Subject: mapping drone with lidar, 300 a year

Hello,

We rent survey equipment to quarries and road builders. Their crews want an electric multirotor drone that flies parallel lines 40 to 80 m up and brings back a lidar point cloud and photographs. Please design one, with its sensors fitted. We expect to need 300 a year.

Ready to fly with its sensors it should weigh 12 kg and stay up for 0.38 hours on one charge. It must be able to lift 6 kg of payload in all, sensors included. Our other payloads clamp to two round rails, 12 mm across at 155 mm centres, so we need those rails.

The propellers must stay inside our 1.9 m round landing pad. The drone must stand under an 800 mm shelf, with 180 mm of free height under the sensors for stubble and stones. It has to fold for the car with one hand tool at most. Crews land hard, so allow for three times its weight.

In flight, nothing of the drone may show in the lidar's view within 80 degrees either side of straight down. If a crew opens any one joint between the sensors and closes it again, the points may shift by no more than 100 mm on the ground from 80 m up. If one motor stops, the pilot must still be able to bring the drone down under control. We fly in dry weather, 0 to 40 °C.

The build should cost us no more than 5,000 euros, without the lidar, camera, survey receiver and logger. Our maker is a precision machining and moulding shop. It buys in carbon tube but can't cut carbon sheet.

Regards,
Equipment manager

# The design

**1. What the brief loads**

- The 12 kg budget splits into about 2.5 kg of sensors and 9.5 kg of aircraft.
- My piece-by-piece estimate, still to be weighed, is 13.7 kg. With 6 kg of payload that becomes 13.7 - 2.5 + 6 = 17.2 kg, so I size for 17.2 kg.
- Hover then needs 17.2 x 9.81 = 169 N. A landing at three times the weight puts 253 N on each of two skids.

**2. How many rotors fit the pad**

- Four rotors could be 760 mm across inside 1.9 m and would hover on less power. With one stopped, a quad can't hold itself level, so it loses.
- Eight 533 mm propellers at my spacing need a 2.0 m circle, so they don't fit.
- Six fit in 1.66 m, about 30 mm apart at the closest pair. If one stops and its opposite is throttled back, four carry 169 / 4 = 42 N each. At its peak rating of 1.5 N m each motor gives about 47 N.
- Each rotor leans 3 degrees sideways, in alternate directions. The sideways thrust adds to the motor's reaction and strengthens yaw.

**3. Direct drive**

- A 130 rpm/V motor on 44.4 V turns a folding 21 x 7 inch propeller with no gearbox.
- At 12 kg each rotor takes 1,500 / 6 = 250 W. At about 80 % efficiency and 3,100 rpm (325 rad/s) that is 0.62 N m.
- At 17.2 kg it is about 0.88 N m against a rating of 0.9 N m, too close to call while mass and efficiency are estimates. The peak rating is 1.5 N m.
- Two 688 bearings carry the 8 mm shaft. A wave washer preloads them with 20 N.
- Dry weather allows an open motor, cooled by its own vents.

**4. A hub that is also the battery rack**

- One large pack would be a single point of failure. Six packs sit between the arms, in three strings of two.
- The packs are 39.6 mm high, which sets the 42 mm gap between the hub plates.
- Carbon plates would save about 0.35 kg, but the shop can't cut them, and phenolic laminate is too weak here. Both plates are 2 mm aluminium 6061, laser-cut. The lightly loaded shelf below is phenolic.

**5. Arms that fold but don't fly on their lock**

- Each arm is a 28 x 26 mm carbon tube. At 50 N thrust, its stress where it leaves the root is 50 x 380 / 553 = 34 MPa.
- The root turns on a 6 mm stainless pin. Thrust presses the root's nose on the bracket about 30 mm above the pin: 50 N x 0.4 m / 0.03 m = 670 N.
- The lock therefore holds only the arm's own weight, three times over in a hard landing. It is a moulded lever that turns 90 degrees over a 5 mm hardened peg and clicks at both ends.
- Polyurethane buffers stop the folded arm.

**6. Legs out of the lidar's view**

- Fixed skids that ended behind the lidar would reach only 73 mm ahead of the centre. With the centre of mass nearly 500 mm up, the drone would tip at under 10 degrees. So the skids are 540 mm long and the legs swing up.
- Raised, the skids lie about 10 degrees above the lidar's horizon.
- A 29 mm crank and a 52 mm link lift each leg by 67 degrees. With the leg down, the knee lies 2 mm past centre on a stop pin, so a landing doesn't load the servo's gears.
- Link force at three times the weight: 253 N x 171 / 48 = about 900 N. The 24 x 22 mm leg tube sees 253 x 141 / 399 = 89 MPa at its socket.
- The level leg weighs on its pivot with an estimated 0.9 N m. The leg never turns at more than 0.4 times the crank's speed, so the crank needs at most 0.9 x 0.4 = 0.36 N m, against a servo rated at 1.5 N m. A spring helps.

**7. Sensors that return to their angle**

- The logger case is the pod's backbone. The lidar is on its front, the survey inertial unit ahead of that, and the camera box below.
- Two round dowels would need hole distances within about 0.02 mm, but separately made pieces scatter by about 0.1 mm. Each of the eight joints has one 2 mm dowel and one diamond pin.
- The worst joint has its pins 32 mm apart: (0.01 + 0.025) / 32 x 80 m = 88 mm on the ground either way, straight below. Closed at the other end of its play, it shifts the points by twice that, 175 mm.
- The pod hangs from the two 12 mm rails, and the rails hang on eight silicone bushes of 7.5 N/mm. With 2.5 kg they resonate at √(60,000 / 2.5) / 2π = 25 Hz, below the rotors' 52 turns a second. The lidar can turn 20 times a second, which is too close, so it runs at 10.

**8. Power and leads**

- Blade contacts join the packs to a distribution board between the plates. Each arm has its own fuse.
- Three 3.6 mm leads run side by side through each hinge. A loop in the hub gives the slack for folding, and a rubber bush grips them in the root.
- The speed controller sits under its motor, on a flat heat sink with air slots.
- Two plugs free the pod: power and the survey antenna's coax.

**9. Making it at 300 a year**

The cost aim decides where tools are bought.

- **Moulded:** blades (3,600 a year), motor mounts, locks, battery bays and cases (1,800 each), lenses, cover, tees and puck trays.
- **Printed in PA12:** antenna clips and spring collars. At 600 a year each and lightly loaded, they don't justify a mould. The tees are as few, but they carry the landings and need glass-filled nylon.
- **Laser-cut:** hub plates, links, cranks, propeller caps and the pod's flat plates. Locating holes are reamed in jigs.
- **Milled from 6061:** hinge brackets, arm roots, leg sockets, retract blocks, propeller hubs and heat sinks. These take the loads or need several accurate faces.
- **Turned:** pins, shafts, motor bases and bells; the bells are finished on the mill.
- **Sawn from extrusion:** logger case and camera box.
- **Bought:** carbon tubes, stators and magnet rings, bearings, servos, damper bushes, battery cells, avionics, sensors, fasteners and the fitted case.

**10. Assembly and service**

1. Build each arm with its motor and tested leads.
2. Screw the hinge brackets and leg drives to the lower plate.
3. Add shelf, distribution board and posts, then the upper plate with its avionics.
4. Plug in each arm, pin it and fit its lock.
5. Fit bays, cover, masts and legs.
6. Build the pod on the bench and hang it with eight screws.
7. Fit the propellers and slide in the packs.

Hatches under the cover reach the board's plugs.

**11. Check against the brief**

- **Mass, 12 kg:** missed, at an estimated 13.7 kg. The aluminium hub plates are part of it. Carbon plates cut elsewhere would still leave 13.35 kg, and the larger packs and motors that the flight time needs add to that, about 3.1 kg for the cells alone. That makes 13.7 + 3.1 = 16.8 kg before the stronger motors and larger battery cases are counted. So I ask the buyer: may it weigh 17 kg or more?
- **Flight time, 0.38 h:** missed by estimate. The packs hold 6 x 22.2 x 4.5 = 599 Wh, which gives 0.40 h at 1,500 W and 12 kg. At 13.7 kg hover takes about 1,830 W, so 0.33 h. Both times run the packs flat. It needs larger packs with a reserve for landing, and stronger motors to lift them with full payload, to be sized together. At 17 kg hover takes about 2,530 W, so 0.38 h with a fifth left needs 2,530 x 0.38 / 0.8 = 1,200 Wh: twice the present cells, which adds 6 x 0.52 = 3.1 kg.
- **Payload, 6 kg:** not shown with the present packs, and missed with the larger ones. Peak thrust is about 285 N against 169 N, but the motors hover close to their rating. The larger packs make it at least 13.7 + 3.1 - 2.5 + 6 = 20.3 kg, or 0.62 x 20.3 / 12 = 1.05 N m a motor, which is past the present motors' rating. Stronger motors must be fitted before the lift is tested.
- **Rails:** met, 12 mm at 155 mm.
- **Pad, 1.9 m:** met, 1.66 m.
- **Height, 800 mm:** met, 719 mm.
- **Free height, 180 mm:** met, 203 mm.
- **Lidar's view, 80 degrees each side:** met with the legs up, when the skids lie about 100 degrees from straight down. The camera box stays about 18 degrees behind the scan plane, outside the 15 that 16-channel lidars usually see.
- **Shift after service, 100 mm:** missed, up to 175 mm straight below for the worst single joint, and more toward the sides. A calibration flight after service takes the error out. Each joint needs a spring that pushes it to the same end of its play before it is screwed tight; its return must be measured.
- **Landing at three times the weight:** to be tested with drops, at the 20.3 kg that the larger packs bring. The skids stand on their end caps, so their 16 x 14 mm tube is stressed most, beside the tee: 299 / 2 x 232 / 166 = 209 MPa. The tube's strength must first be checked against that, and for a landing on one end.
- **One motor stopped:** to be tested. At 42 N each motor needs about 1.3 N m, within its peak rating but above its steady one, so there is only time to land. That leaves 47 - 42 = 5 N a motor to keep level, and with the larger packs each needs 20.3 x 9.81 / 4 = 50 N, so the new motors must be sized for this case too. Levelling with four rotors also turns the drone, so its heading can't be held: the flight controller is set to give up heading first, and to follow the pilot's stick by compass while the drone turns.
- **Folding with one tool:** met, with a 2.5 mm key for the leg clamps. The legs come off first. The folded arms hang about 440 mm below the hub, lower than the pod, so each drone comes with a fitted case that carries it by the hub.
- **Dry weather, 0 to 40 °C:** temperatures to be tested. The motors have no seals.
- **Cost, 5,000 euros:** not costed. Every piece must be priced at 300 drones a year before moulds are ordered. Moulds for the repeated pieces, laser-cut plates and bought tubes serve it.

The model below still has the present packs, motors and joints, without any of these changes, and it leaves out the fitted case. Packs, motors and the test with one motor stopped hold up its release, since the drone could fall; so do the joint springs, the drop and temperature tests and the costing. The mass waits for the buyer's answer.

design.py (build123d, millimetres) builds the pieces and their assembly, and ends with product, the parts list, where each made piece names the folder of its shop programs. Its other words: bodies: what moves as one, the first standing still; joins: how the copies of a body hold; joints: a tree, each at 0 in the pose drawn; stops: copies that meet at the end of a range; loops: pins that close a linkage; followers: pushed along until they touch; springs: their two ends; cables: drawn only; order: each copy with the way it comes from, and how far; show: about six seconds of the product at work; yearly: how many are made in a year; spec: the ratings, loads, sizes and flows of such a product; drives: what moves each axis; tools: tool points with their payload; balances: it walks, flies, swims or balances. Part 1 of 4:

FILE: design.py
"""Hexacopter mapping drone with a lidar pod. The nose points to -y."""

import functools
import math

from build123d import *


# ---------------------------------------------------------------- sizes

# Hub. Heights called H count from the top face of the lower plate.
DECK = 498
PLATE_T, HUB_GAP = 2, 42
ROOF = HUB_GAP + PLATE_T
SIX = range(6)
M3_CLEAR, M4_CLEAR = 3.4, 4.5
CLIP_GROOVE, CLIP_D, CLIP_T = (5, 0.8), 11, 0.7  # DIN 6799, size 5
PRESS = 0.02  # interference of pins and shafts in reamed seats
LOWER_EDGE = [(161, 24), (186, 56)]  # radius and half width at an arm, then at a battery
UPPER_EDGE = [(148.5, 23), (160, 44)]
POST_R, POST_FLATS = 62, 5.5
BOARD_H, BOARD_T, BOARD_FLAT, BOARD_BORE = 4, 2, 88, 26  # distribution board
CONTACT_R, CONTACT_PITCH, SOCKET_R, AUX_R, FEED_AT, SIGNAL_AT = 83, 16, 58, 43, 60, 240  # its connectors
PIN_HOLE, SOCKET_PINS, FEED_PINS, DATA_PINS = 2.6, [(3, 4), (3, -4)], [(0, 2.5), (0, -2.5)], (-3.3, -1.1, 1.1, 3.3)
BLADE_PINS = [(-1, side * CONTACT_PITCH / 2 + y) for side in (1, -1) for y in (-2.5, 2.5)]
WIRE_WAY_R, WIRE_WAY_D = 55, 16
HATCH_FROM, SIDE_HATCH_FROM, HATCH_TO, HATCH_W = 39.5, 56, 76, 34  # fingers reach the board's plugs through the upper plate
TIE_SLOTS, TIE_SLOT = [(x, y) for x in (104, 114) for y in (-14, 14)], (7, 3)
SHELF_DROP, SHELF = 10, (124, 144)
RADIO, CONTROLLER, INERTIAL, POWER_UNIT = (48, 68, 20), (42, 64, 20), (26, 34, 20), (51, 34, 13)
INERTIAL_X, POWER_UNIT_Y = 42, 82
BUS_SOCKET, BUS_DEPTH, BUS_PITCH, BUS_PLUG_L, CONTROLLER_PORTS = (7, 5), 2, 9, 5, 4  # the sockets in each end of a unit

# Battery and bay
PACK_IN, PACK_OUT, PACK_W, PACK_H, PACK_WALL = 94.2, 205, 90, 39.6, 1.8
PACK_EDGE, PACK_SEAM_X, PACK_SEAM = 1.5, 197, (0.6, 0.4)
BAY_IN, BAY_HOOD, BAY_OUT, BAY_W, BAY_LOW, BAY_WALL = 92, 150, 190, 95.6, 37, 1.8
BAY_EARS = [(178, -52), (178, 52)]
BAY_CORNER = 4  # lets the arm's leads pass between two bays
LATCH_ROOT, LATCH_W, LATCH_SLIT, FINGER_LIP = 160, 26, 2.2, (9, 8)
TOOTH_X, TOOTH_W, TOOTH_H, TOOTH_RAMP, LATCH_WINDOW = 184, 15, 1.7, 30, (2.4, 17)  # a tooth on the lid stands in a window of the latch
LIGHTS, LIGHT, BUTTON_Y, BUTTON_D = [-25 + 8.5 * i for i in range(4)], (2.6, 9), 20, 15
CONTACT_H, PACK_WINDOW, SOCKET_FACE, SOCKET_FLOAT, FUNNEL = 12, (26, 14), 95.5, 0.8, 1.5
CELL_BLOCK, CELL_RIBS, PACK_LEAD_IN = (98, 83, 33), (115, 180), 1.5  # the cells have 3 to swell under a flat lid
KEY_X, KEY_L, KEY_W, KEY_H = 176, 20, 1.2, 2.4  # a rib on the lid runs in one slit of the latch, so a pack goes in one way only

# Cover
COVER_H, COVER_WALL, CROWN_R, CROWN_LEAN, COVER_FLAT = 41, 1.8, 80, 12, 50
LOBE_R, LOBE_W, LOBE_SLOPE = 122, 60, 24
BROW_Z, BROW_LEAN = 29.5, 52
VENT_W, VENT_PITCH, VENT_FROM, VENT_TO = 3.4, 6.4, 11, 27
COVER_SCREW_R, COVER_SCREW_AT, WELL_FLOOR = 108, (30, 150, 210, 330), 2.4

# Arm hinge and lock
HINGE_X, HINGE_H, HINGE_D = 168, 7, 6
ARM_RISE, ARM_FOLD, ARM_LIFT, ARM_L, ARM_D = 8, 95, 18, 412, 28
BRACKET_IN, BRACKET_STOP, BRACKET_FLOOR, CHEEK_T = 138, 148, 4, 6
ROOT_W, ROOT_LUG, ROOT_FACE, SLEEVE_D, SLEEVE_L = 32, 6, 7, 31, 32
FORK_W = ROOT_W + 0.2
BRACKET_W = FORK_W + 2 * CHEEK_T
LEAD_D, LEAD_H, LEAD_WAY, ROOT_WAY_Z, CHEEK_WINDOW = 3.6, 18, 18, 14, (156, 21)  # three leads lie side by side, and their plug passes the ways
LINER_BORE, LEAD_SQUEEZE, GRIP_FROM, GRIP_TO, GRIP_BEND, GRIP_FLARE = 15, 0.4, -2, 4, 14, 30  # they slide through the bracket and are gripped in the root
SERVICE_LOOP = [(90.5, 25, 84), (106.5, 39, 0), (122, 27, -76), (139, 13.7, 0), (BRACKET_STOP, 14.7, 15)]  # radius, height and slope of their slack in the hub
BEAK_FROM, HORN_X, HORN_TOP, HORN_GAP, HORN_BACK, BUFFER = 161.3, 170, -3.2, 16, 166.6, (3, 8, 9)  # two horns under the hinge carry the fold's buffers
SHOULDER_Z, SHOULDER_L = 4.5, 20  # the flats under the root that land on them
ROOT_BACK, ROOT_NOSE = -7.5, 6  # only the nose meets the bracket, well above the lead
RIVET_X, RIVET_D = 20, 3.1  # two rivets clock the tube in its root
LOCK_X, LOCK_TURN, LOCK_SEAT, PEG_R, PEG_D, PEG_L, PEG_TOP = 143, 90, 4.4, 17, 5, 18, 7.5
LOCK_LUG_R, LOCK_LUG_W, LOCK_LUG_ARC = 6.3, 2.2, 36  # runs in a slot of the upper plate
PIVOT_BUSH_D, PIVOT_BORE = 6, 6.2  # locks and blades turn on steel bushes
LOCK_BELLY, LOCK_DECK, LOCK_TOP, LOCK_HOOK = 2, 11, 17, 20
LOCK_BUSH_L, LOCK_BUSH_SUNK, LOCK_BUSH_LEAD_IN = 9, 2.5, (0.1, 0.4)  # a slim taper leaves the end face wide for the washer
BUSH_SLOT, BUSH_CLEAR = (6.5, 6.1), 6.4  # one bush locates the upper plate, the opposite one clocks it in a slot, and four stand clear
CLICK_R, CLICK_HOLE, BALL_D, PLUNGER_D, PLUNGER_L, PLUNGER_Z = 11, 3, 4, 5, 6, 0.4  # the lock clicks in, shut and open
RAIL_PITCH = 155
WALL_SCREWS = [(LOCK_X, -18), (LOCK_X, 18)]
PILOTS, PILOT_D, PILOT_L = [(LOCK_X, -10), (LOCK_X, 10)], 3, 8  # a dowel and a diamond pin under each bracket
PILOT_DIAMOND, DIAMOND_FLANK = (2.98, 0.5, 4), 30  # a diamond pin's head, the width of its two lands and the length of its shank; the slope of its flanks
CHEEK_SCREWS = [(RAIL_PITCH, side * (FORK_W + CHEEK_T) / 2) for side in (-1, 1)]

# Motor mount; z counts from the arm's axis
CANT = 3
PAN_D, PAN_H, PAN_WALL, PEDESTAL_D, PEDESTAL_TOP, PEDESTAL_T, PAN_SEAM = 74, 21, 2.4, 42, 13, 3, 6.5
SOCKET_D, SOCKET_MOUTH, SOCKET_FLOOR, NECK_END, SOCKET_FLARE = 32.6, -82, -53, -32, 0.8
KEEL_W, SLIT, KEEL_SCREWS = 10.4, 2, [(-69, -20), (-61.5, -20)]
CROSS_PIN_X, CROSS_PIN_D, CROSS_PIN_L = -63, 3, 32  # clocks the mount on the tube and takes the rotor's gyroscopic moment
LENS_W, LENS_H, LENS_T = 13, 14.5, 3
ESC_D, ESC_T, ESC_TOP, ESC_SCREW_R, ESC_SCREW_AT = 66, 1.6, -6, 28.5, (30, 150, 270)
SINK_D, SINK_T, SINK_BOTTOM, SINK_PAD_D, PAD_T, SINK_VENTS, SINK_VENT_R = 68, 1.5, -12, 28, 0.5, 12, 20
PHASE_R, PHASE_PITCH, PHASE_D, PHASE_WAY, PHASE_SLEEVE = 26, 7.8, 3.9, 4.3, 6
LEAD_PAD_X, THROTTLE_PAD_X, CORD_GRIP_X, CORD_GRIP, CORD_GRIP_PITCH = -23, -18.8, -28.5, (5, 21, 6), 16  # a bar clamps the leads on the board, ahead of their pads
CAPACITOR, CAPACITOR_PITCH, CAPACITOR_Y, CAPACITOR_COUNT = (10, 12.5), 11.1, 15.5, 4  # the DC link
LIMITER_D, LIMITER_FLANGE = 5, (6.5, 1)  # brass sleeves carry the motor screws' preload through the plastic

# Motor: 60 x 10 stator, 24 slots, 28 magnets, 130 rpm/V
MOTOR_D, MOTOR_PCD, MOTOR_PILOT, BASE_T, BASE_BOSS, BASE_VENT = 67, 30, 20, 2.5, 19, 10
TOWER_D, TOWER_TOP = 22, 33
SHAFT_D, BEARING_D, BEARING_W, RACE_D, PRELOAD_GAP, SHAFT_SHORT = 8, 16, 5, 10.6, 1, 0.5  # bearing 688
STATOR_D, STATOR_Z, STACK, SLOTS, MAGNETS = 60, 19.5, 10, 24, 28
RING_Z, RING_BORE, BELL_Z, BELL_TOP, BELL_SPOKES, BELL_VENTS = 16.5, 64, 33.5, 38.5, 8, 16
VENT_ROWS, VENT_SLIT, VENT_CUTTER, VENT_DEPTH = (34.2, 35.5), 0.8, 11, 3.7
SHAFT_HEAD, END_WASHER_T, BELL_WEB, BELL_HOLLOW = (11, 1.5), 1.5, 2.2, 60.8
SPIGOT_L, SPIGOT_PRESS = 3.7, 0.06  # the magnet ring is pressed on the bell

# Propeller: 21 x 7 inch, folding
PROP_PIVOT, PROP_HUB_T, PROP_PCD, EYE_D, EYE_T, THRUST_T, PROP_CAP_T, WAVE_GAP = 22, 6, 20, 19, 5, 1, 2.5, 0.5
BLADE_Z = BELL_TOP + PROP_HUB_T + WAVE_GAP + EYE_T / 2
PROP_CAP_Z = BLADE_Z + EYE_T / 2 + THRUST_T
BLADE_ROWS = [  # from the pivot: station, leading edge, chord, thickness, height of the leading edge, drop to the trailing edge, thickness of that edge
    (4, 8.4, 16.8, 4.2, 0, 0, 3.4), (14, 9.5, 20, 4.3, 0, 0.4, 3), (26, 11.5, 27, 4.5, 1, 4.8, 1.8), (40, 14, 39, 4.4, 2.2, 12, 0.9), (56, 16, 49, 4, 2.8, 16, 0.8),
    (78, 16, 47, 3.7, 3, 13.5, 0.8), (110, 14.5, 41, 3.2, 3, 9, 0.8), (150, 12.5, 34, 2.7, 3, 6, 0.8), (188, 10, 27, 2.2, 3, 3.8, 0.8),
    (216, 7.5, 22, 1.9, 3, 2.7, 0.8), (234, 3.5, 17, 1.6, 3, 1.8, 0.8), (244, -4, 9, 1.3, 3, 0.8, 0.8)]
PROP_HEADING = (88, 8, -8, 94, -13, 15)  # where each propeller points, from +x
BLADE_FOLD = (-102, 143)  # back until it meets the bell, forward until it meets the hub's post

# Leg and retract, for the right side; the left is the same unit turned round
LEG_PIVOT, LEG_PIN_D, LEG_SPLAY, LEG_OFFSET = (96, -22), 5, 22, -14
LEG_D, LEG_TOP, LEG_L, LEG_SLEEVE_D, LEG_SLEEVE_L = 24, 84, 396, 28, 30
LEG_NECK_W, LEG_BLOCK_W, LEG_STEP = 24, 30, 62
SERVO_AXIS, CRANK_L, LINK_L, LINK_EYE = (148, -40), 29, 52, (-32, -70)
CRANK_T, CRANK_HUB, EYE_R, LINK_T, LINK_PIN_D, HORN_PITCH = 6, 10, 5.5, 3, 6, 10
LINK_PLAY, CRANK_PIN_HEAD, CRANK_PIN_END = 0.3, 0.7, 1.2  # both link pins are kept by a head and a clip
HORN_D, HORN_BUSH_D, HORN_BUSH_L, SERVO_PAD, TANG = 18, 20, 12, 15, (4, 10, 4)  # the crank runs in its own bush, and the servo only turns it
BLOCK_X, BLOCK_Y, BLOCK_PAD = (84, 120), (-25.5, 20), 7.5
TONGUE_END, TONGUE_SIDE, WING_FROM, WING_T = 160, 23.5, (125, -13), 3  # screwed up into the hinge bracket; a thinner wing clears the crank
BLOCK_SCREWS = [(88, -8), (88, 8), (117, -6), (117, 6)]
SIDE_SCREWS, SIDE_T, GUARD_T, ANCHOR, ANCHOR_D = [(89, -11), (108, -11)], 4, 3, (116, -13), 3
DOWELS, DOWEL_D, DOWEL_L, DOWEL_PLAY = [(88.5, -17), (115, -6.5)], 4, 8, 0.03  # hold the servo's cheek against the link's thrust
SERVO, SERVO_X, SERVO_PITCH = (48, 28, 27), 136, (41, 21)
STOP_R = 18
RING_WALL, RING_H, MILLED_SLIT, EAR_T, PLASTIC_SLIT, PLASTIC_EARS = 2.5, 10, 2.7, 5, 1.5, (3.5, 4.5)
COLLAR_AT, COLLAR_H, COLLAR_LUG, SPRING_EYE_L, SPRING_EYE_T = 271, 6, 21, 35, 2
SPRING_D, SPRING_WIRE, SPRING_COIL, HOOK_R = 7.5, 0.9, 78, 3.5
SKID_D, SKID_L, CAP_D, CAP_L, CAP_DEPTH = 16, 540, 30, 31, 25
TEE_L, TEE_D, TEE_TOP, TEE_BOLT, TEE_RIBS = 56, 21, 46, (19, 40), (13.5, 17, 20.5)
CATCH_T, CATCH_FORK, CATCH_THROAT, BARREL_D, CAM_R, CAM_THROW, CAM_PAST, CAM_WASHER_T, CATCH_SWING = 9, 3.4, 3.8, 5, 5, 0.8, 20, 0.8, 215

# Masts; a knurled nut, run down on the fork, locks each one upright
MASTS = [(0, -138, 180), (54, 95, 0), (-54, 95, 0)]  # x, y, and the turn that folds each outward
MAST_PIVOT, KNUCKLE_R, KNUCKLE_W, KNUCKLE_TOP, MAST_FORK, FORK_TOP, MAST_SCREW_X = 17, 5.5, 8.5, 26, 20, 7, 15
MAST_THREAD, MAST_RELIEF, MAST_NUT_D, MAST_NUT_L, MAST_NUT_TURNS = (8, 1), 6.6, 13, 14, 4
PUCK_TAB, PUCK_LEAD, MAST_SLEEVE = (8, 3.5, 6.5), 22, (50, 14)
ROD_D, ROD_FROM, ROD_L, PUCK_D, TRAY_T, PUCK_H = 5, 12, 121, 61, 4.5, 11
SURVEY_X, SURVEY_FOOT, SURVEY_SEAT, SURVEY_D, SURVEY_DISH_T, DISH_LEAD = 115, 42, 30, 62, 3, (23, 0)
SMA_THREAD, SMA_HOLE, SMA_JACK_L, SMA_ENGAGED, SMA_PLUG_L, DISH_HOLE = (6.35, 0.7), 6.7, 6, 5, 13, 10  # SMA, 1/4-36: the survey lead has a plug at each end
ANTENNA_AT, ANTENNA_Y, ANTENNA, CLIP_W = 170, 22, (17, 8, 96), 12

# Dampers, rails and pod
RAIL_D, RAIL_L, RAIL_H = 12, 288, -63
CAN_D, CAN_L, CAN_FLANGE, CAN_FLOOR, STEM_D, HANGER_T = 26, 28, 6, 3, 10, 12
BUSH_D, BUSH_NECK, BUSH_FREE, BUSH_L, SEAT_WASHER_T, STEM_WASHER_T = 18, 15, 16, 14.5, 1.6, 2  # one bush above the can's floor and one below
BEAM_Y, BEAM_T, BEAM_DEPTH, BEAM_SCREW_X = 34, 8, 10, 28
NECK_PLATE, NECK_D, NECK_BORE, NECK_L, NECK_PCD = (70, 80, 3), 52, 36, 43, 44
NECK_SLOT, NECK_SLOT_Z = (10, 3), 31
CASE, CASE_WALL, CASE_RIB, CASE_Y, PORT, LID_T = 90, 2.5, 5, (-51, 79), 39.5, 3
FAN_Y, FAN, FAN_PITCH, SOCKETS = 12, 40, 32, [(40, 14), (40, -14)]
VENT_RING_R, OUTLET_Y, CASE_VENTS, CASE_VENT_D = 14, 58, [(-46, z) for z in range(-25, 26, 10)], 3
SURVEY_SOCKET = (34.5, 0)  # in the logger's lid
CAGE_T, BRIDGE, BRIDGE_SCREW_X, NOSE_PLATE_W = 4, (70, 66, 11), 30, 78
LIDAR_D, LIDAR_BASE, LIDAR_HEAD, LIDAR_PCD, LIDAR_FINS = 64, 18, 43, 48, 30
NOSE, NOSE_L, NOSE_WALL, NOSE_SCREW, NOSE_LEAD, NOSE_WAY, SURVEY_IMU = 70, 52, 2.5, 30.8, (24, 26.5), 7, (40, 40, 30)
NOSE_GROOVES, NOSE_GROOVE_PITCH, NOSE_GROOVE = 9, 6.5, (44, 2.4, 0.6)
LOGGER, SOCKET_TAIL, PLUG_D, PLUG_L = (52, 60, 80), 7, 6.5, 10
LOGGER_PORTS = [(10, 14), (10, -14), (-16, -16), (-2, -4), (-2, 14), (-16, 0), (-16, 16)]  # on its front: two panel sockets, fan, camera, antenna, lidar, survey unit
NOSE_FRONT, GLASS_D, GLASS_SEAT, BEZEL = 5.5, 42, 3.8, 2
BOX, BOX_Y, BOX_WALL, BOX_SCREW, BOX_WINDOW = (98, 90, 86), -5, 2, 14, 56
UNIT_SCREW = 14  # half pitch of the screws in logger, camera and survey unit
POD_DOWEL_D, POD_DOWEL_L, POD_DOWEL_SEAT, DOWEL_WALL = 2, 8, 5, 5  # a dowel and a diamond pin in each joint between lidar, survey unit and camera keep the boresight
POD_DIAMOND = (1.97, 0.3, 3)  # head, lands and shank
BRIDGE_DOWEL_X, SURVEY_DOWEL_Y, FLOOR_DOWEL_Y, CAMERA_DOWEL_X = 20, 16, 30, 26

# ---------------------------------------------------------------- what follows from the sizes

FOOT, HEAD = (Align.CENTER, Align.CENTER, Align.MIN), (Align.CENTER, Align.CENTER, Align.MAX)
PITCH = {2.5: 0.45, 3: 0.5, 4: 0.7, 5: 0.8}


def polar(r, angle, about=(0, 0)):
    return about[0] + r * math.cos(math.radians(angle)), about[1] + r * math.sin(math.radians(angle))


def turned(point, angle, to=(0, 0)):
    return polar(math.hypot(*point), math.degrees(math.atan2(point[1], point[0])) + angle, to)


def bearing_of(a, b):
    return math.degrees(math.atan2(b[1] - a[1], b[0] - a[0]))


def corner_angle(a, b, opposite):
    return math.degrees(math.acos((a * a + b * b - opposite * opposite) / (2 * a * b)))


def square(x, y=None):
    return [(i * x, j * (y or x)) for i, j in ((1, 1), (-1, 1), (-1, -1), (1, -1))]


def circle_of(pcd):
    return [polar(pcd / 2, 45 + 90 * i) for i in range(4)]


POST_L = HUB_GAP - BOARD_H - BOARD_T
BEARING_GAP = TOWER_TOP - PEDESTAL_TOP - 2 * BEARING_W
ARM_TUBE_L = ARM_L + SOCKET_FLOOR
SKID_AT = (DECK + LEG_PIVOT[1] + LEG_OFFSET * math.sin(math.radians(LEG_SPLAY)) - CAP_D / 2) / math.cos(math.radians(LEG_SPLAY))
TEE_FLOOR = SKID_AT - LEG_TOP - LEG_L
# Leg down: the knee lies just past the line from servo to eye, on its stop. Leg up, and level: the link lies back along the crank.
EYE_DOWN = turned(LINK_EYE, LEG_SPLAY, LEG_PIVOT)
CRANK_DOWN = bearing_of(SERVO_AXIS, EYE_DOWN) - corner_angle(CRANK_L, math.dist(SERVO_AXIS, EYE_DOWN), LINK_L)
KNEE = polar(CRANK_L, CRANK_DOWN, SERVO_AXIS)
EYE_UP = polar(math.hypot(*LINK_EYE), bearing_of(LEG_PIVOT, SERVO_AXIS) - corner_angle(math.dist(LEG_PIVOT, SERVO_AXIS), math.hypot(*LINK_EYE), LINK_L - CRANK_L), LEG_PIVOT)
CRANK_SWEEP = (bearing_of(EYE_UP, SERVO_AXIS) - CRANK_DOWN) % 360
CRANK_FLANK = CRANK_DOWN - math.degrees(math.acos((CRANK_HUB - EYE_R) / CRANK_L))
STOP = polar(STOP_R, CRANK_FLANK + 90, polar(CRANK_HUB + DOWEL_D / 2, CRANK_FLANK, SERVO_AXIS))
SERVO_SCREWS = [(SERVO_X + x, SERVO_AXIS[1] + z) for x, z in square(SERVO_PITCH[0] / 2, SERVO_PITCH[1] / 2)]
CRANK_Y = BLOCK_Y[0] + 0.5
LINK_Y = CRANK_Y + CRANK_T + LINK_PLAY + LINK_T  # the link's face toward the leg
LINK_PIN_Y = CRANK_Y + CRANK_T  # the link pin's head lies level with the crank's face
CRANK_GROOVE = CRANK_T + LINK_T + 2 * LINK_PLAY
HOOK = turned((LEG_OFFSET + COLLAR_LUG, -COLLAR_AT + SPRING_EYE_L + 2.5), LEG_SPLAY, LEG_PIVOT)
SPRING_L = math.dist(HOOK, ANCHOR)
BEAM_H = RAIL_H - BEAM_DEPTH
POD_H = BEAM_H - NECK_PLATE[2] - NECK_L - CASE / 2
STEM_TOP = -PLATE_T - CAN_L + CAN_FLOOR + BUSH_L
HANGER_SHOULDER = -PLATE_T - CAN_L - BUSH_L - SEAT_WASHER_T - RAIL_H
LOCK_WASHER_Z = LOCK_BUSH_L - LOCK_BUSH_SUNK - PLATE_T
BALL_Z = math.sqrt(BALL_D ** 2 - CLICK_HOLE ** 2) / 2
CLICKS = [polar(CLICK_R, 180 + turn, (LOCK_X, 0)) for turn in (0, LOCK_TURN)]
PHASES = [(i * PHASE_PITCH, PHASE_R) for i in (-1, 0, 1)]
HORN_SCREWS = [(-HORN_PITCH / 2, 0), (HORN_PITCH / 2, 0)]
WING_SCREWS, TONGUE_SCREWS = zip(WALL_SCREWS, CHEEK_SCREWS)
CAM_CENTRE = polar(CAM_THROW, CAM_PAST)
CAM_SEAT = CAM_CENTRE[0] + CAM_R
BOX_PORTS = square(BOX[1] / 2 - 5, BOX[2] / 2 - 5)
BRIDGE_SCREWS = [(side * BRIDGE_SCREW_X, (CASE - BRIDGE[2]) / 2) for side in (-1, 1)]
UNIT_SCREWS = [(-UNIT_SCREW, 0), (UNIT_SCREW, 0)]
FAN_SCREWS = [(FAN_Y + side * FAN_PITCH / 2, side * FAN_PITCH / 2) for side in (-1, 1)]
CAMERA_Z, TRIGGER = 8, (-37, 22)
POSTS = [polar(POST_R, 30 + 60 * k) for k in SIX]
ESC_SCREWS = [polar(ESC_SCREW_R, a) for a in ESC_SCREW_AT]
COVER_SCREWS = [polar(COVER_SCREW_R, a) for a in COVER_SCREW_AT]
MAST_SCREWS = [(x + side * MAST_SCREW_X, y) for x, y, _ in MASTS for side in (-1, 1)]
LEADS = (LEAD_D, 0, -LEAD_D)  # plus, throttle pair and minus
LEAD_PADS = [(LEAD_PAD_X, y) for y in LEADS[::2]]
CORD_GRIP_SCREWS = [(CORD_GRIP_X, side * CORD_GRIP_PITCH / 2) for side in (-1, 1)]
CAPACITORS = [((i - (CAPACITOR_COUNT - 1) / 2) * CAPACITOR_PITCH, CAPACITOR_Y) for i in range(CAPACITOR_COUNT)]
BUFFERS = [(HORN_X, side * (HORN_GAP + BUFFER[1]) / 2) for side in (-1, 1)]
DOWEL_TIGHT, DOWEL_SLIP = POD_DOWEL_D - PRESS, POD_DOWEL_D + PRESS
LIDAR_DOWELS = [(side * LIDAR_PCD / 2, 0) for side in (-1, 1)]
BRIDGE_DOWELS = [(side * BRIDGE_DOWEL_X, BRIDGE_SCREWS[0][1]) for side in (-1, 1)]
SURVEY_DOWELS = [(0, side * SURVEY_DOWEL_Y) for side in (-1, 1)]
CASE_DOWELS = [(0, side * (CASE - CASE_RIB) / 2) for side in (-1, 1)]
FLOOR_DOWELS = [(0, side * FLOOR_DOWEL_Y) for side in (-1, 1)]
BOX_DOWELS = [(side * (BOX[1] - DOWEL_WALL) / 2, 0) for side in (-1, 1)]
CAMERA_DOWELS = [(side * CAMERA_DOWEL_X, 0) for side in (-1, 1)]
CONTROLLER_X = [BUS_PITCH * (i - (CONTROLLER_PORTS - 1) / 2) for i in range(CONTROLLER_PORTS)]

# ---------------------------------------------------------------- sketches and features that recur


def outline(points):
    """A polygon; a third number rounds that corner."""
    with BuildSketch(mode=Mode.PRIVATE) as sketch:
        with BuildLine():
            Polyline(*[p[:2] for p in points], close=True)
        make_face()
        for x, y, r in (p for p in points if len(p) == 3):
            fillet(sketch.vertices().sort_by_distance((x, y, 0))[0], r)
    face = sketch.sketch.face()
    return face if face.normal_at().Z > 0 else -face


def belt(*circles):
    """The outline that runs anticlockwise round circles (x, y, r); a negative r is a hollow."""
    pairs = list(zip(circles, circles[1:] + circles[:1]))
    normals = [bearing_of(a, b) - math.degrees(math.acos((a[2] - b[2]) / math.dist(a[:2], b[:2]))) for a, b in pairs]
    edges = []
    for (a, b), before, after in zip(pairs, normals[-1:] + normals, normals):
        sweep = (after - before) % 360 if a[2] > 0 else -((before - after) % 360)
        edges.append(Edge.make_three_point_arc(*(polar(a[2], before + sweep * t, a) for t in (0, 0.5, 1))))
        edges.append(Edge.make_line(polar(a[2], after, a), polar(b[2], after, b)))
    return Face(Wire(edges))


def lathe(points, mode=Mode.ADD):
    """Revolves a half section (radius, z) about z."""
    revolve(Plane.XZ * outline(points), Axis.Z, mode=mode)


def level(z):
    return Plane.XY.offset(z)


def under(z):
    """Looks down; x stays, so y is reversed."""
    return Plane((0, 0, z), (1, 0, 0), (0, 0, -1))


def front(y):
    """Looks to -y; its coordinates are x and z."""
    return Plane.XZ.offset(-y)


def flank(x):
    """Looks to +x; its coordinates are y and z."""
    return Plane.YZ.offset(x)


def drill(plane, spots, d, depth):
    """Holes into the plane; a negative depth goes the other way."""
    with Locations(plane), Locations(*spots):
        Cylinder(d / 2, abs(depth), align=HEAD if depth > 0 else FOOT, mode=Mode.SUBTRACT)


def tap(plane, spots, d, depth):
    """Blind threads, drilled four pitches deeper."""
    drill(plane, spots, d, depth)
    drill(plane, spots, d - PITCH[d], depth + math.copysign(4 * PITCH[d], depth))


def lead_in(plane, spots, d, size=0.4, way=1):
    """A 45 degree chamfer at the mouth of holes."""
    with Locations(plane), Locations(*spots), Locations(Rot(0 if way > 0 else 180, 0, 0)):
        Cone(d / 2, d / 2 + size, size, align=HEAD, mode=Mode.SUBTRACT)


def clamp_ring(bore, wall, slit, ears=(EAR_T, EAR_T)):
    """A slit ring with two ears toward +x; the screw's head lies on the first, toward -y."""
    near, far = -slit / 2 - ears[0], slit / 2 + ears[1]
    with BuildSketch(mode=Mode.PRIVATE) as ring:
        Circle(bore / 2 + wall)
        add(outline([(0, near), (bore / 2 + wall + 7, near, 1), (bore / 2 + wall + 7, far, 1), (0, far)]))
        Circle(bore / 2, mode=Mode.SUBTRACT)
        Rectangle(bore + 20, slit, align=(Align.MIN, Align.CENTER), mode=Mode.SUBTRACT)
    return ring.sketch


def clamp_screw_x(bore, wall=RING_WALL):
    return bore / 2 + wall + 3.3


def pinch(x, z):
    """The screw of a milled clamp: clear in the ear toward -y, tapped in the other."""
    drill(front(0), [(x, z)], M3_CLEAR, -MILLED_SLIT / 2 - EAR_T)
    drill(front(0), [(x, z)], 3, MILLED_SLIT / 2 + EAR_T)


def sheet(shape, thickness, *holes):
    """A flat plate with groups of holes (spots, diameter)."""
    with BuildPart() as plate:
        extrude(shape, thickness)
        for spots, d in holes:
            drill(level(thickness), spots, d, thickness)
    return plate.part


def clevis_pin(grip, d):
    """Its head lies above z = 0, and the groove for its clip below the grip."""
    r, floor, groove = d / 2 - 0.02, CLIP_GROOVE[0] / 2, -grip - 0.1
    far = groove - CLIP_GROOVE[1]
    with BuildPart() as pin:
        lathe([(0, 2), (3.6, 2), (4, 1.6), (4, 0), (r, 0), (r, groove), (floor, groove), (floor, far), (r, far), (r, far - 1.5), (r - 0.5, far - 2), (0, far - 2)])
    return pin.part


def six_fold(points, first=0):
    return [turned(p, first + 60 * k) for k in SIX for p in points]


def plate_outline(edge):
    (arm_r, arm_w), (bay_r, bay_w) = edge
    return outline([(*p, 4) for p in six_fold([(arm_r, -arm_w), (arm_r, arm_w), turned((bay_r, -bay_w), 30), turned((bay_r, bay_w), 30)])])


# ---------------------------------------------------------------- hub


def make_lower_plate():
    with BuildPart() as plate:
        extrude(plate_outline(LOWER_EDGE), PLATE_T)
        with BuildSketch():  # windows under the batteries and ways for cables
            with PolarLocations(138, 6, 30):
                RectangleRounded(60, 56, 10)
            with PolarLocations(WIRE_WAY_R, 6):
                Circle(WIRE_WAY_D / 2)
            Circle(BOARD_BORE / 2)
        extrude(amount=PLATE_T, mode=Mode.SUBTRACT)
        drill(level(PLATE_T), six_fold(WALL_SCREWS + CHEEK_SCREWS) + POSTS + [turned(p, a) for p in BLOCK_SCREWS for a in (0, 180)], M3_CLEAR, PLATE_T)
        drill(level(PLATE_T), six_fold(BAY_EARS, 30), 2.5, PLATE_T)
        drill(level(PLATE_T), six_fold(PILOTS), PILOT_D + PRESS, PLATE_T)
    return plate.part


def lug_arc(middle, arc, play=0):
    with BuildSketch(mode=Mode.PRIVATE) as lug:
        SlotArc(Edge.make_circle(LOCK_LUG_R, start_angle=middle - arc / 2, end_angle=middle + arc / 2), LOCK_LUG_W + play)
    return lug.sketch


def make_upper_plate():
    with BuildPart() as plate:
        extrude(plate_outline(UPPER_EDGE), PLATE_T)
        with BuildSketch():
            for k in SIX:
                start = HATCH_FROM if k % 3 else SIDE_HATCH_FROM
                with Locations(Rot(0, 0, 60 * k) * Pos((start + HATCH_TO) / 2, 0)):
                    RectangleRounded(HATCH_TO - start, HATCH_W, 5)
            with Locations(*[turned(p, a) for p in TIE_SLOTS for a in (0, 180)]):
                SlotOverall(*TIE_SLOT, rotation=90)
            with PolarLocations(LOCK_X, 6):  # the slots that end each lock's swing
                add(lug_arc(180, LOCK_TURN + LOCK_LUG_ARC - 4, 0.4))
            with Locations((-LOCK_X, 0)):
                SlotOverall(*BUSH_SLOT)
        extrude(amount=PLATE_T, mode=Mode.SUBTRACT)
        drill(level(PLATE_T), six_fold(WALL_SCREWS) + POSTS + MAST_SCREWS, M3_CLEAR, PLATE_T)
        drill(level(PLATE_T), [(LOCK_X, 0)], PIVOT_BUSH_D, PLATE_T)
        lead_in(level(0), [(LOCK_X, 0)], PIVOT_BUSH_D, way=-1)
        drill(level(PLATE_T), [polar(LOCK_X, 60 * k) for k in SIX if k % 3], BUSH_CLEAR, PLATE_T)
        drill(level(PLATE_T), six_fold(CLICKS), CLICK_HOLE, PLATE_T)
        drill(level(PLATE_T), [(SURVEY_X, 0)] + COVER_SCREWS, 4.2, PLATE_T)
    return plate.part


def make_shelf():
    return sheet(outline([(*p, 24) for p in square(SHELF[0] / 2, SHELF[1] / 2)]), PLATE_T, (POSTS, M3_CLEAR), ([(0, -48), (0, 48), (-42, 0), (42, 0)], 14))


def make_power_board():
    corners = [polar(BOARD_FLAT / math.cos(math.radians(30)), 60 * k) for k in SIX]
    pins = six_fold([(CONTACT_R + x, y) for x, y in BLADE_PINS], 30) + six_fold([(SOCKET_R + x, y) for x, y in SOCKET_PINS]) + [turned((AUX_R + x, y), FEED_AT) for x, y in FEED_PINS]
    return sheet(outline([(*p, 40) for p in corners]), BOARD_T, (POSTS, 3.2), ([(0, 0)], BOARD_BORE), (pins, PIN_HOLE))


def bay_envelope():
    """The bay before it is hollowed: a low pen under the upper plate and a hood in front of it."""
    with BuildPart() as bay:
        for start, height, *corner in ((BAY_IN, BAY_LOW, BAY_CORNER), (BAY_HOOD, HUB_GAP)):
            extrude(outline([(start, -BAY_W / 2, *corner), (BAY_OUT, -BAY_W / 2), (BAY_OUT, BAY_W / 2), (start, BAY_W / 2, *corner)]), height, taper=1)
    return bay.part


def lip_underside():
    """The slope under the latch's finger lip"""
    return [(BAY_OUT - 1, HUB_GAP - 0.8), (BAY_OUT + FINGER_LIP[0], HUB_GAP + FINGER_LIP[1])]


def make_battery_bay():
    inner, ceiling, back, corner = BAY_W / 2 - BAY_WALL, HUB_GAP - BAY_WALL, BAY_IN + BAY_WALL - 0.3, BAY_CORNER - BAY_WALL
    with BuildPart() as bay:
        add(bay_envelope())
        extrude(outline([(back, -inner, corner), (BAY_OUT + 5, -inner), (BAY_OUT + 5, inner), (back, inner, corner)]), ceiling, taper=1, mode=Mode.SUBTRACT)
        extrude(flank(BAY_IN - 1) * outline([(-17, 0), (17, 0), (16, 20, 2), (-16, 20, 2)]), 5, mode=Mode.SUBTRACT)  # way for the contact
        for x, y in BAY_EARS:  # screw ears on the lower plate
            side = math.copysign(1, y)
            extrude(outline([(x - 2.9, side * (inner + 0.5)), (x + 2.9, side * (inner + 0.5)), (x + 2.9, y + side * 2.9, 2.8), (x - 2.9, y + side * 2.9, 2.8)]), 3)
            with Locations((x, y, 3)):
                Cone(2.8, 2.6, 5, align=FOOT)
        drill(level(8), BAY_EARS, 1.8, 8)
        with Locations(*[(LATCH_ROOT, side * (LATCH_W + LATCH_SLIT) / 2, ceiling) for side in (-1, 1)]):  # slits that free the latch
            Box(BAY_OUT - LATCH_ROOT, LATCH_SLIT, BAY_WALL, align=(Align.MIN, Align.CENTER, Align.MIN), mode=Mode.SUBTRACT)
        with Locations((TOOTH_X, 0, ceiling)):
            Box(*LATCH_WINDOW, BAY_WALL, align=(Align.MAX, Align.CENTER, Align.MIN), mode=Mode.SUBTRACT)
        for i in range(1, 6):  # grip ribs, rising to the lip that a finger lifts
            with Locations((BAY_OUT - 1.8 - 3.6 * i, 0, HUB_GAP)):
                Box(1.2, LATCH_W - 2, 3 - 0.3 * i, align=FOOT)
        extrude(front(0) * outline([(BAY_OUT - 3.5, HUB_GAP), *lip_underside(), (BAY_OUT + FINGER_LIP[0] - 1, HUB_GAP + FINGER_LIP[1] + 1.2)]), LATCH_W / 2 - 1, both=True)
    return bay.part


def pack_plan(inset):
    return outline([(x, y, max(3 - inset, 0.5)) for x, y in [(PACK_IN + 0.7 + inset, -PACK_W / 2 + inset), (PACK_OUT - inset, -PACK_W / 2 + inset), (PACK_OUT - inset, PACK_W / 2 - inset), (PACK_IN + 0.7 + inset, PACK_W / 2 - inset)]])


def pack_body(inset=0):
    """The battery case filled, or with an inset the room in it."""
    with BuildPart() as body:
        extrude(level(PACK_H - PACK_WALL) * pack_plan(inset), PACK_H - PACK_WALL - inset, dir=(0, 0, -1), taper=1)
        if inset < PACK_EDGE:
            fillet(body.edges().group_by(Axis.Z)[0], PACK_EDGE - inset)
    return body.part


def pack_seam():
    """The line round the pack's front cap."""
    with BuildPart() as seam:
        with Locations((PACK_SEAM_X, 0, 0)):
            Box(PACK_SEAM[0], PACK_W + 2, PACK_H - PACK_WALL, align=FOOT)
        add(pack_body(PACK_SEAM[1]), mode=Mode.SUBTRACT)
    return seam.part


def make_battery_case():
    with BuildPart() as case:
        add(pack_body())
        add(pack_body(PACK_WALL), mode=Mode.SUBTRACT)
        with BuildSketch(flank(PACK_OUT)):  # four charge lights and the button
            with Locations(*[(y, PACK_H / 2) for y in LIGHTS]):
                RectangleRounded(*LIGHT, 1)
            with Locations((BUTTON_Y, PACK_H / 2)):
                Circle(BUTTON_D / 2)
        extrude(amount=-4, mode=Mode.SUBTRACT)
        with BuildSketch(flank(PACK_IN)):  # window for the contact blades
            with Locations((0, CONTACT_H)):
                RectangleRounded(*PACK_WINDOW, 1.5)
        extrude(amount=5, mode=Mode.SUBTRACT)
        for x in CELL_RIBS:  # they centre the cells
            for side in (-1, 1):
                extrude(level(PACK_WALL) * Pos(x, side * (CELL_BLOCK[1] / 2 + 1.1)) * outline(square(0.8, 1)), 20, taper=0.8)
        add(pack_seam(), mode=Mode.SUBTRACT)
        nose = PACK_IN + 1.35
        extrude(front(0) * outline([(nose - 1, 0), (nose + PACK_LEAD_IN, 0), (nose - 1, PACK_LEAD_IN + 1)]), PACK_W / 2, both=True, mode=Mode.SUBTRACT)
    return case.part


def make_battery_lid():
    face, crest = TOOTH_X - 0.1, TOOTH_X - 0.4
    with BuildPart() as lid:
        extrude(pack_plan(0), PACK_WALL)
        fillet(lid.edges().group_by(Axis.Z)[-1], PACK_EDGE)
        with BuildSketch():  # locating lip
            add(pack_plan(PACK_WALL + 0.1))
            add(pack_plan(PACK_WALL + 1.4), mode=Mode.SUBTRACT)
        extrude(amount=-2)
        with Locations((PACK_SEAM_X, 0, PACK_WALL)):
            Box(PACK_SEAM[0], PACK_W, PACK_SEAM[1], align=HEAD, mode=Mode.SUBTRACT)
        with BuildSketch(level(PACK_WALL)):
            with Locations((KEY_X, (LATCH_W + LATCH_SLIT) / 2)):
                SlotOverall(KEY_L, KEY_W)
        extrude(amount=KEY_H, taper=2)
        ramp = TOOTH_H / math.tan(math.radians(TOOTH_RAMP))
        extrude(front(0) * Pos(0, PACK_WALL) * outline([(crest - ramp, 0), (face, 0), (face, TOOTH_H), (crest, TOOTH_H)]), TOOTH_W / 2, both=True)
    return lid.part


def facets(planes, wall):
    """The solid above z = 0 and behind all planes (point, outward normal), each moved in by wall."""
    with BuildPart() as solid:
        Box(4 * LOBE_R, 4 * LOBE_R, 2 * COVER_H, align=FOOT)
        for point, normal in planes:
            split(bisect_by=Plane(point, z_dir=normal).offset(-wall), keep=Keep.BOTTOM)
    return solid.part


def leaning(r, z, heading, lean):
    """A plane through radius r and height z that looks toward heading, leaning back from upright."""
    return (*polar(r, heading), z), (*polar(math.cos(math.radians(lean)), heading), math.sin(math.radians(lean)))


def cover_body(wall=0):
    """A six-sided crown with a bevelled lobe toward each battery; the bevel runs on as a brow over the vents."""
    top, brow = ((0, 0, COVER_H), (0, 0, 1)), CROWN_R - BROW_Z * math.tan(math.radians(CROWN_LEAN))
    crown = facets([top, *(leaning(CROWN_R, 0, 60 * k, CROWN_LEAN) for k in SIX), *(leaning(COVER_FLAT, COVER_H, 30 + 60 * k, 90 - LOBE_SLOPE) for k in SIX),
                    *(leaning(CROWN_R - 6, 0, 30 + 60 * k, 1) for k in SIX), *(leaning(brow, BROW_Z, 60 * k, BROW_LEAN) for k in SIX)], wall)
    lobe = facets([top, leaning(COVER_FLAT, COVER_H, 0, 90 - LOBE_SLOPE), leaning(LOBE_R, 0, 0, 15), ((COVER_FLAT + 5 - 2 * wall, 0, 0), (-1, 0, 0)),
                   *(leaning(LOBE_W / 2, 0, side * 90, 4) for side in (-1, 1)), *(((LOBE_R, side * 17, 9), (0.45, side * 0.55, 0.85)) for side in (-1, 1))], wall)
    with BuildPart() as body:
        add(crown)
        with PolarLocations(0, 6, 30):
            add(lobe)
    return body.part


def cover_wells():
    with BuildPart() as wells:
        with Locations(*[(x, y, WELL_FLOOR) for x, y in COVER_SCREWS]):
            Cone(3.5, 4, 20, align=FOOT)
    return wells.part


def make_cover():
    room = cover_body(COVER_WALL)
    with BuildPart() as cover:
        add(room)
        with Locations(*COVER_SCREWS):  # bosses round the screw wells
            Cone(5, 5.5, 20, align=FOOT, mode=Mode.SUBTRACT)
    room = cover.part
    with BuildPart() as cover:
        add(cover_body())
        add(room, mode=Mode.SUBTRACT)
        add(cover_wells(), mode=Mode.SUBTRACT)
        drill(level(WELL_FLOOR), COVER_SCREWS, M3_CLEAR, WELL_FLOOR)
        with PolarLocations(CROWN_R - 4, 6):
            with Locations(*[(0, i * VENT_PITCH, VENT_FROM) for i in (-1, 0, 1)]):  # three vents above each arm
                Box(12, VENT_W, VENT_TO - VENT_FROM, align=FOOT, mode=Mode.SUBTRACT)
            Box(12, 6, 5, align=FOOT, mode=Mode.SUBTRACT)  # notch for a mast's lead
    return cover.part


# ---------------------------------------------------------------- arm


def make_hinge_bracket():
    floor_end, foot, half = HINGE_X - ROOT_LUG, HORN_TOP - BUFFER[2], FORK_W / 2
    with BuildPart() as bracket:
        extrude(front(0) * belt((BRACKET_IN + 0.5, 0.5, 0.5), (HINGE_X, HINGE_H, HINGE_H), (BRACKET_STOP + 1, HUB_GAP - 3, 3), (BRACKET_IN + 0.5, HUB_GAP - 0.5, 0.5)), BRACKET_W / 2, both=True)
        # The cheeks run on below the plate's edge; their slanted back clears the leg's crank
        extrude(front(0) * outline([(BEAK_FROM, HINGE_H), (BEAK_FROM, foot + 6, 1), (HORN_X, foot), (HINGE_X + HINGE_H, foot, 3), (HINGE_X + HINGE_H, HINGE_H)]), BRACKET_W / 2, both=True)
        # The fork: its back wall takes the thrust, and its horns stop the folded arm
        for start, floor in ((BRACKET_STOP, BRACKET_FLOOR), (floor_end, HORN_TOP)):
            extrude(flank(start) * outline([(-half, floor, 3.2), (half, floor, 3.2), (half, 50), (-half, 50)]), 40, mode=Mode.SUBTRACT)
        with Locations((HORN_X, 0, 0)):
            Box(20, FORK_W, -2 * foot, align=(Align.MIN, Align.CENTER, Align.CENTER), mode=Mode.SUBTRACT)
        side = [(BEAK_FROM, half + 2.5), (HORN_BACK, HORN_GAP / 2), (HORN_X, HORN_GAP / 2)]  # between the horns is room for a damper's can
        extrude(outline(side + [(x, -y) for x, y in side[::-1]]), -foot, dir=(0, 0, -1), mode=Mode.SUBTRACT)
        drill(front(-BRACKET_W / 2), [(HINGE_X, HINGE_H)], HINGE_D, BRACKET_W)
        lead_in(front(-BRACKET_W / 2), [(HINGE_X, HINGE_H)], HINGE_D)
        drill(front(-BRACKET_W / 2), [CHEEK_WINDOW], 11, BRACKET_W)
        drill(flank(BRACKET_STOP), [(0, LEAD_H)], LEAD_WAY, BRACKET_STOP - BRACKET_IN)
        tap(level(HUB_GAP), WALL_SCREWS, 3, 7.5)
        drill(level(HUB_GAP), [(LOCK_X, 0)], PIVOT_BUSH_D, LOCK_BUSH_SUNK)
        tap(level(HUB_GAP), [(LOCK_X, 0)], 4, 10)
        tap(level(0), WALL_SCREWS + CHEEK_SCREWS, 3, -8.5)
        drill(level(0), PILOTS, PILOT_D - PRESS, -PILOT_L / 2)
    return bracket.part


PEG_PLANE = Plane((0, 0, 0), (1, 0, 0), (0, 0, 1)).rotated((0, ARM_RISE, 0))  # the hub's directions, seen from the arm

def make_arm_root():
    """The origin is on the hinge pin, and x runs along the arm."""
    back, top = BRACKET_STOP - HINGE_X, HUB_GAP - HINGE_H - 0.5
    heel = (ROOT_FACE - 2, -2.7, 2)
    nose = [(*turned((back + 1, z), -ARM_RISE), 1) for z in (top - 1, top + 1 - ROOT_NOSE)]
    relief = [(ROOT_BACK - 5.5, ROOT_WAY_Z + LEAD_WAY / 2 + 1.5, -5.5), (ROOT_BACK + 1, 3, 1)]
    with BuildPart() as root:
        extrude(front(0) * belt((0, 0, ROOT_LUG), heel, (ROOT_FACE - 0.5, ARM_LIFT + SLEEVE_D / 2, 0.5), *nose, *relief), ROOT_W / 2, both=True)
        chamfer(root.edges().filter_by(Plane.XZ), 0.4)  # leads it into the fork
        with Locations(flank(ROOT_FACE)), Locations((0, ARM_LIFT)):
            Cylinder(SLEEVE_D / 2, SLEEVE_L - ROOT_FACE, align=FOOT)
        extrude(flank(ROOT_FACE) * outline([(-SLEEVE_D / 2, SHOULDER_Z, 0.5), (SLEEVE_D / 2, SHOULDER_Z, 0.5), (SLEEVE_D / 2, ARM_LIFT), (-SLEEVE_D / 2, ARM_LIFT)]), SHOULDER_L - ROOT_FACE)
        drill(flank(SLEEVE_L), [(0, ARM_LIFT)], ARM_D + 0.2, SLEEVE_L)
        lead_in(flank(SLEEVE_L), [(0, ARM_LIFT)], ARM_D + 0.2)
        drill(flank(0), [(0, ROOT_WAY_Z)], LEAD_WAY, -ROOT_BACK)
        drill(front(-ROOT_W / 2), [(0, 0)], HINGE_D, ROOT_W)
        lead_in(front(-ROOT_W / 2), [(0, 0)], HINGE_D)
        drill(front(-ROOT_W / 2), [(RIVET_X, ARM_LIFT)], RIVET_D, ROOT_W)
        drill(PEG_PLANE.offset(top + 1), [(LOCK_X + PEG_R - HINGE_X, 0)], PEG_D - PRESS, PEG_L - PEG_TOP - PLATE_T + 0.5)  # the peg stands on the hole's floor
    return root.part


def make_hinge_pin():
    return clevis_pin(BRACKET_W, HINGE_D)


def lock_groove():
    """It holds the peg until the lock is well open; beyond that its straight flank draws the arm up as the lock closes"""
    wall, height = PEG_R + PEG_D / 2 + 0.12, PEG_TOP + 0.7 - LOCK_BELLY
    with BuildPart() as groove:
        with BuildSketch(level(LOCK_BELLY)):
            add(belt((0, 0, wall), (*polar(10, -90 - LOCK_HOOK), wall)))
        extrude(amount=height, taper=1)
        with Locations(level(LOCK_BELLY)):
            Cone(8, 8.2, height, align=FOOT, mode=Mode.SUBTRACT)
            Box(wall, 32, height, align=(Align.MIN, Align.CENTER, Align.MIN), mode=Mode.INTERSECT)
    return groove.part


def plunger_seat():
    with BuildPart() as seat:
        with Locations((-CLICK_R, 0, PLUNGER_Z)):
            Cylinder(PLUNGER_D / 2 - 0.025, PLUNGER_L, align=FOOT)
    return seat.part


def make_arm_lock():
    tail, nose = (-CLICK_R, 0, PLUNGER_D / 2 + 1.5), (PEG_R + 2, 0, 6)
    with BuildPart() as lock:
        extrude(level(LOCK_BELLY) * belt(tail, (0, 0, 7.8), (*polar(PEG_R + 2, -LOCK_HOOK - 3), 4.5), nose, (0, 0, 7.8)), LOCK_DECK - LOCK_BELLY, taper=1.5)
        Cylinder(7.5, LOCK_BELLY, align=FOOT)
        with Locations((-CLICK_R, 0, PLUNGER_Z)):
            Cylinder(PLUNGER_D / 2 + 1.3, LOCK_BELLY - PLUNGER_Z, align=FOOT)
        extrude(level(LOCK_DECK) * belt((-CLICK_R - 1.3, 0, 2.2), (PEG_R + 4.5, 0, 2.2)), LOCK_TOP - LOCK_DECK, taper=3)  # finger blade
        with Locations((0, 0, LOCK_DECK)):
            Cone(6.6, 6.3, LOCK_TOP - LOCK_DECK, align=FOOT)
        with Locations((0, 0, LOCK_SEAT)):
            Cone(4.7, 5, LOCK_TOP - LOCK_SEAT, align=FOOT, mode=Mode.SUBTRACT)
        drill(level(LOCK_SEAT), [(0, 0)], PIVOT_BORE, LOCK_SEAT)
        add([lock_groove(), plunger_seat()], mode=Mode.SUBTRACT)
        extrude(lug_arc(180 - LOCK_TURN / 2, LOCK_LUG_ARC), PLATE_T - 0.3, dir=(0, 0, -1))
    return lock.part


def pan_envelope():
    r, h = PAN_D / 2, PAN_H / 2
    with BuildPart() as pan:
        lathe([(0, -h), (r - 0.8, -h), (r - 0.2, -h + 0.6), (r, 0), (r - 0.12, PAN_SEAM), (r - 0.5, PAN_SEAM), (r - 0.7, h, 2), (PEDESTAL_D / 2 + 0.6, h), (PEDESTAL_D / 2, PEDESTAL_TOP), (0, PEDESTAL_TOP)])
    return pan.part


def pan_room():
    r, h, seat = PAN_D / 2 - PAN_WALL, PAN_H / 2, PEDESTAL_TOP - PEDESTAL_T
    with BuildPart() as room:
        lathe([(0, -h - 1), (r, -h - 1), (r - 0.4, h - PAN_WALL, 1), (PEDESTAL_D / 2 - 1.8, h - PAN_WALL), (PEDESTAL_D / 2 - 2.4, seat), (0, seat)])
    return room.part


def socket_bore():
    """The tube's seat and the way for the lead behind it."""
    with BuildPart() as bore:
        with BuildSketch(flank(SOCKET_FLOOR)):
            Circle(ARM_D / 2 - 1)
        with BuildSketch(flank(NECK_END + 3)):
            Ellipse(11, 6)
        loft()
        with Locations(flank(SOCKET_FLOOR)):
            Cylinder(ARM_D / 2 + 0.03, SOCKET_FLOOR - SOCKET_MOUTH, align=HEAD)
        with Locations(flank(SOCKET_MOUTH)):  # lead-in, as long as the mouth's points
            Cone(ARM_D / 2 + SOCKET_FLARE, ARM_D / 2 + 0.03, 9, align=FOOT)
    return bore.part


def mount_moulding():
    r = SOCKET_D / 2
    with BuildPart() as mount:
        with BuildSketch(flank(SOCKET_FLOOR)):
            Circle(r)
        with BuildSketch(flank(NECK_END)):
            Ellipse(15, 9.4)
        loft()
        with Locations(flank(SOCKET_FLOOR)):
            Cylinder(r, SOCKET_FLOOR - SOCKET_MOUTH, align=HEAD)
        with BuildPart():  # the keel that the clamp screws pass through
            extrude(front(0) * outline([(-76, -12), (-73.2, -24, 1.5), (-57, -24, 4), (-39, -8.5), (-57, -8.5)]), KEEL_W, both=True)
            extrude(flank(SOCKET_MOUTH) * outline([(-KEEL_W / 2 - 0.2, -5), (-KEEL_W / 2 + 0.08, -26), (KEEL_W / 2 - 0.08, -26), (KEEL_W / 2 + 0.2, -5)]), 60, mode=Mode.INTERSECT)
        for side in (-1, 1):  # the mouth comes to a point at each side
            extrude(front(0) * outline([(SOCKET_MOUTH - 1, side * 1), (SOCKET_MOUTH, side * 2), (SOCKET_MOUTH + 7.5, side * (r + 0.5)), (SOCKET_MOUTH + 8, side * 27), (SOCKET_MOUTH - 1, side * 27)]), 20, both=True, mode=Mode.SUBTRACT)
        add(pan_envelope())
        add(pan_room(), mode=Mode.SUBTRACT)
        add(socket_bore(), mode=Mode.SUBTRACT)
        extrude(flank(SOCKET_MOUTH) * outline([(-SLIT / 2, -4), (-SLIT / 2 - 0.25, -26), (SLIT / 2 + 0.25, -26), (SLIT / 2, -4)]), 42, mode=Mode.SUBTRACT)
        with Locations(*[(x, y, ESC_TOP) for x, y in ESC_SCREWS]):  # bosses for the speed controller
            Cone(2.5, 2.8, PAN_H / 2 - PAN_WALL - ESC_TOP, align=FOOT)
        drill(level(ESC_TOP), ESC_SCREWS, 1.8, -8.5)
        extrude(flank(PAN_D / 2 - 5) * outline(lens_shape(0)), 6, mode=Mode.SUBTRACT)
        drill(level(PEDESTAL_TOP), [(0, 0)], MOTOR_PILOT + 0.2, PEDESTAL_T)
        drill(level(PEDESTAL_TOP), circle_of(MOTOR_PCD), LIMITER_D - 0.05, PEDESTAL_T)
        drill(level(PAN_H / 2), PHASES, PHASE_WAY, PAN_WALL)
    return mount.part


def make_motor_mount():
    with BuildPart() as mount:
        add(mount_moulding())
        drill(front(0), KEEL_SCREWS, 3.2, -KEEL_W)
        drill(front(0), KEEL_SCREWS, 4, KEEL_W)
        drill(front(-SOCKET_D / 2), [(CROSS_PIN_X, 0)], CROSS_PIN_D, SOCKET_D)
    return mount.part


def lens_shape(play):
    w, low = LENS_W / 2 - play, -PAN_H / 2
    return [(-w - 0.3, low), (w + 0.3, low), (w, low + LENS_H - play, 1), (-w, low + LENS_H - play, 1)]


def make_lens():
    with BuildPart() as lens:
        extrude(outline(lens_shape(0.05)), LENS_T)
        chamfer(lens.edges().group_by(Axis.Z)[-1], 0.5)
    return lens.part


def make_speed_controller():
    with BuildPart() as board:
        Cylinder(ESC_D / 2, ESC_T, align=FOOT)
        drill(level(ESC_T), ESC_SCREWS + CORD_GRIP_SCREWS, 2.4, ESC_T)
        drill(level(ESC_T), PHASES, 2.5, ESC_T)
        drill(level(ESC_T), LEAD_PADS, 3, ESC_T)
    return board.part


def make_heat_sink():
    height = ESC_TOP - ESC_T - SINK_BOTTOM
    with BuildPart() as sink:
        Cylinder(SINK_D / 2, SINK_T, align=FOOT)
        Cylinder(SINK_PAD_D / 2, height - PAD_T, align=FOOT)
        with Locations(*ESC_SCREWS):
            Cylinder(2.5, height, align=FOOT)
        with BuildSketch():
            with PolarLocations(SINK_VENT_R, SINK_VENTS, 15):
                SlotOverall(9, 3.5)
        extrude(amount=SINK_T, mode=Mode.SUBTRACT)
        drill(level(height), ESC_SCREWS, 2.4, height)
    return sink.part


def make_antenna_clip():
    """z runs along the arm; the antenna sits in the pocket and hangs toward -x."""
    width, thick, _ = ANTENNA
    with BuildPart() as clip:
        extrude(clamp_ring(ARM_D + 0.05, 2, PLASTIC_SLIT, PLASTIC_EARS), CLIP_W / 2, both=True)
        with Locations((0, ANTENNA_Y - 0.5, 0)):
            Box(18, thick + 5, width + 4)
        with Locations((-1.5, ANTENNA_Y, 0)):
            Box(15, thick + 0.3, width + 0.3, mode=Mode.SUBTRACT)
        drill(flank(9), [(ANTENNA_Y, 0)], 4, 3)
        drill(front(0), [(clamp_screw_x(ARM_D, 2), 0)], 2.5, -5)
        drill(front(0), [(clamp_screw_x(ARM_D, 2), 0)], 1.8, 6)
    return clip.part


# ---------------------------------------------------------------- motor and propeller


def make_motor_base():
    """The lower bearing is pressed in (N7) and takes the thrust; the upper one slides (G7) on a wave washer, which loads both with 20 N."""
    r, seat, slide, z = MOTOR_D / 2, (BEARING_D - 0.015) / 2, (BEARING_D + 0.02) / 2, PEDESTAL_TOP
    tower, pilot, shoulder = TOWER_D / 2 - 0.02, MOTOR_PILOT / 2, TOWER_TOP - BEARING_W - PRELOAD_GAP
    with BuildPart() as base:
        lathe([(seat + 0.4, z - 1.5), (pilot - 0.4, z - 1.5), (pilot, z - 1.1), (pilot, z), (r - 0.5, z), (r, z + 0.5), (r, z + BASE_T), (18.5, z + BASE_T), (18.5, BASE_BOSS), (12.8, BASE_BOSS),
               (12.8, STATOR_Z), (tower, STATOR_Z), (tower, TOWER_TOP - 0.5), (tower - 0.5, TOWER_TOP), (slide + 0.3, TOWER_TOP), (slide, TOWER_TOP - 0.3), (slide, shoulder),
               (seat - 1, shoulder), (seat - 1, z + BEARING_W), (seat, z + BEARING_W), (seat, z - 1.1)])
        drill(level(BASE_BOSS), circle_of(MOTOR_PCD), 3, BASE_BOSS - z)
        drill(level(z + BASE_T), six_fold([(0, PHASE_R)])[1:], BASE_VENT, BASE_T)
        drill(level(z + BASE_T), PHASES, PHASE_SLEEVE, BASE_T)
    return base.part
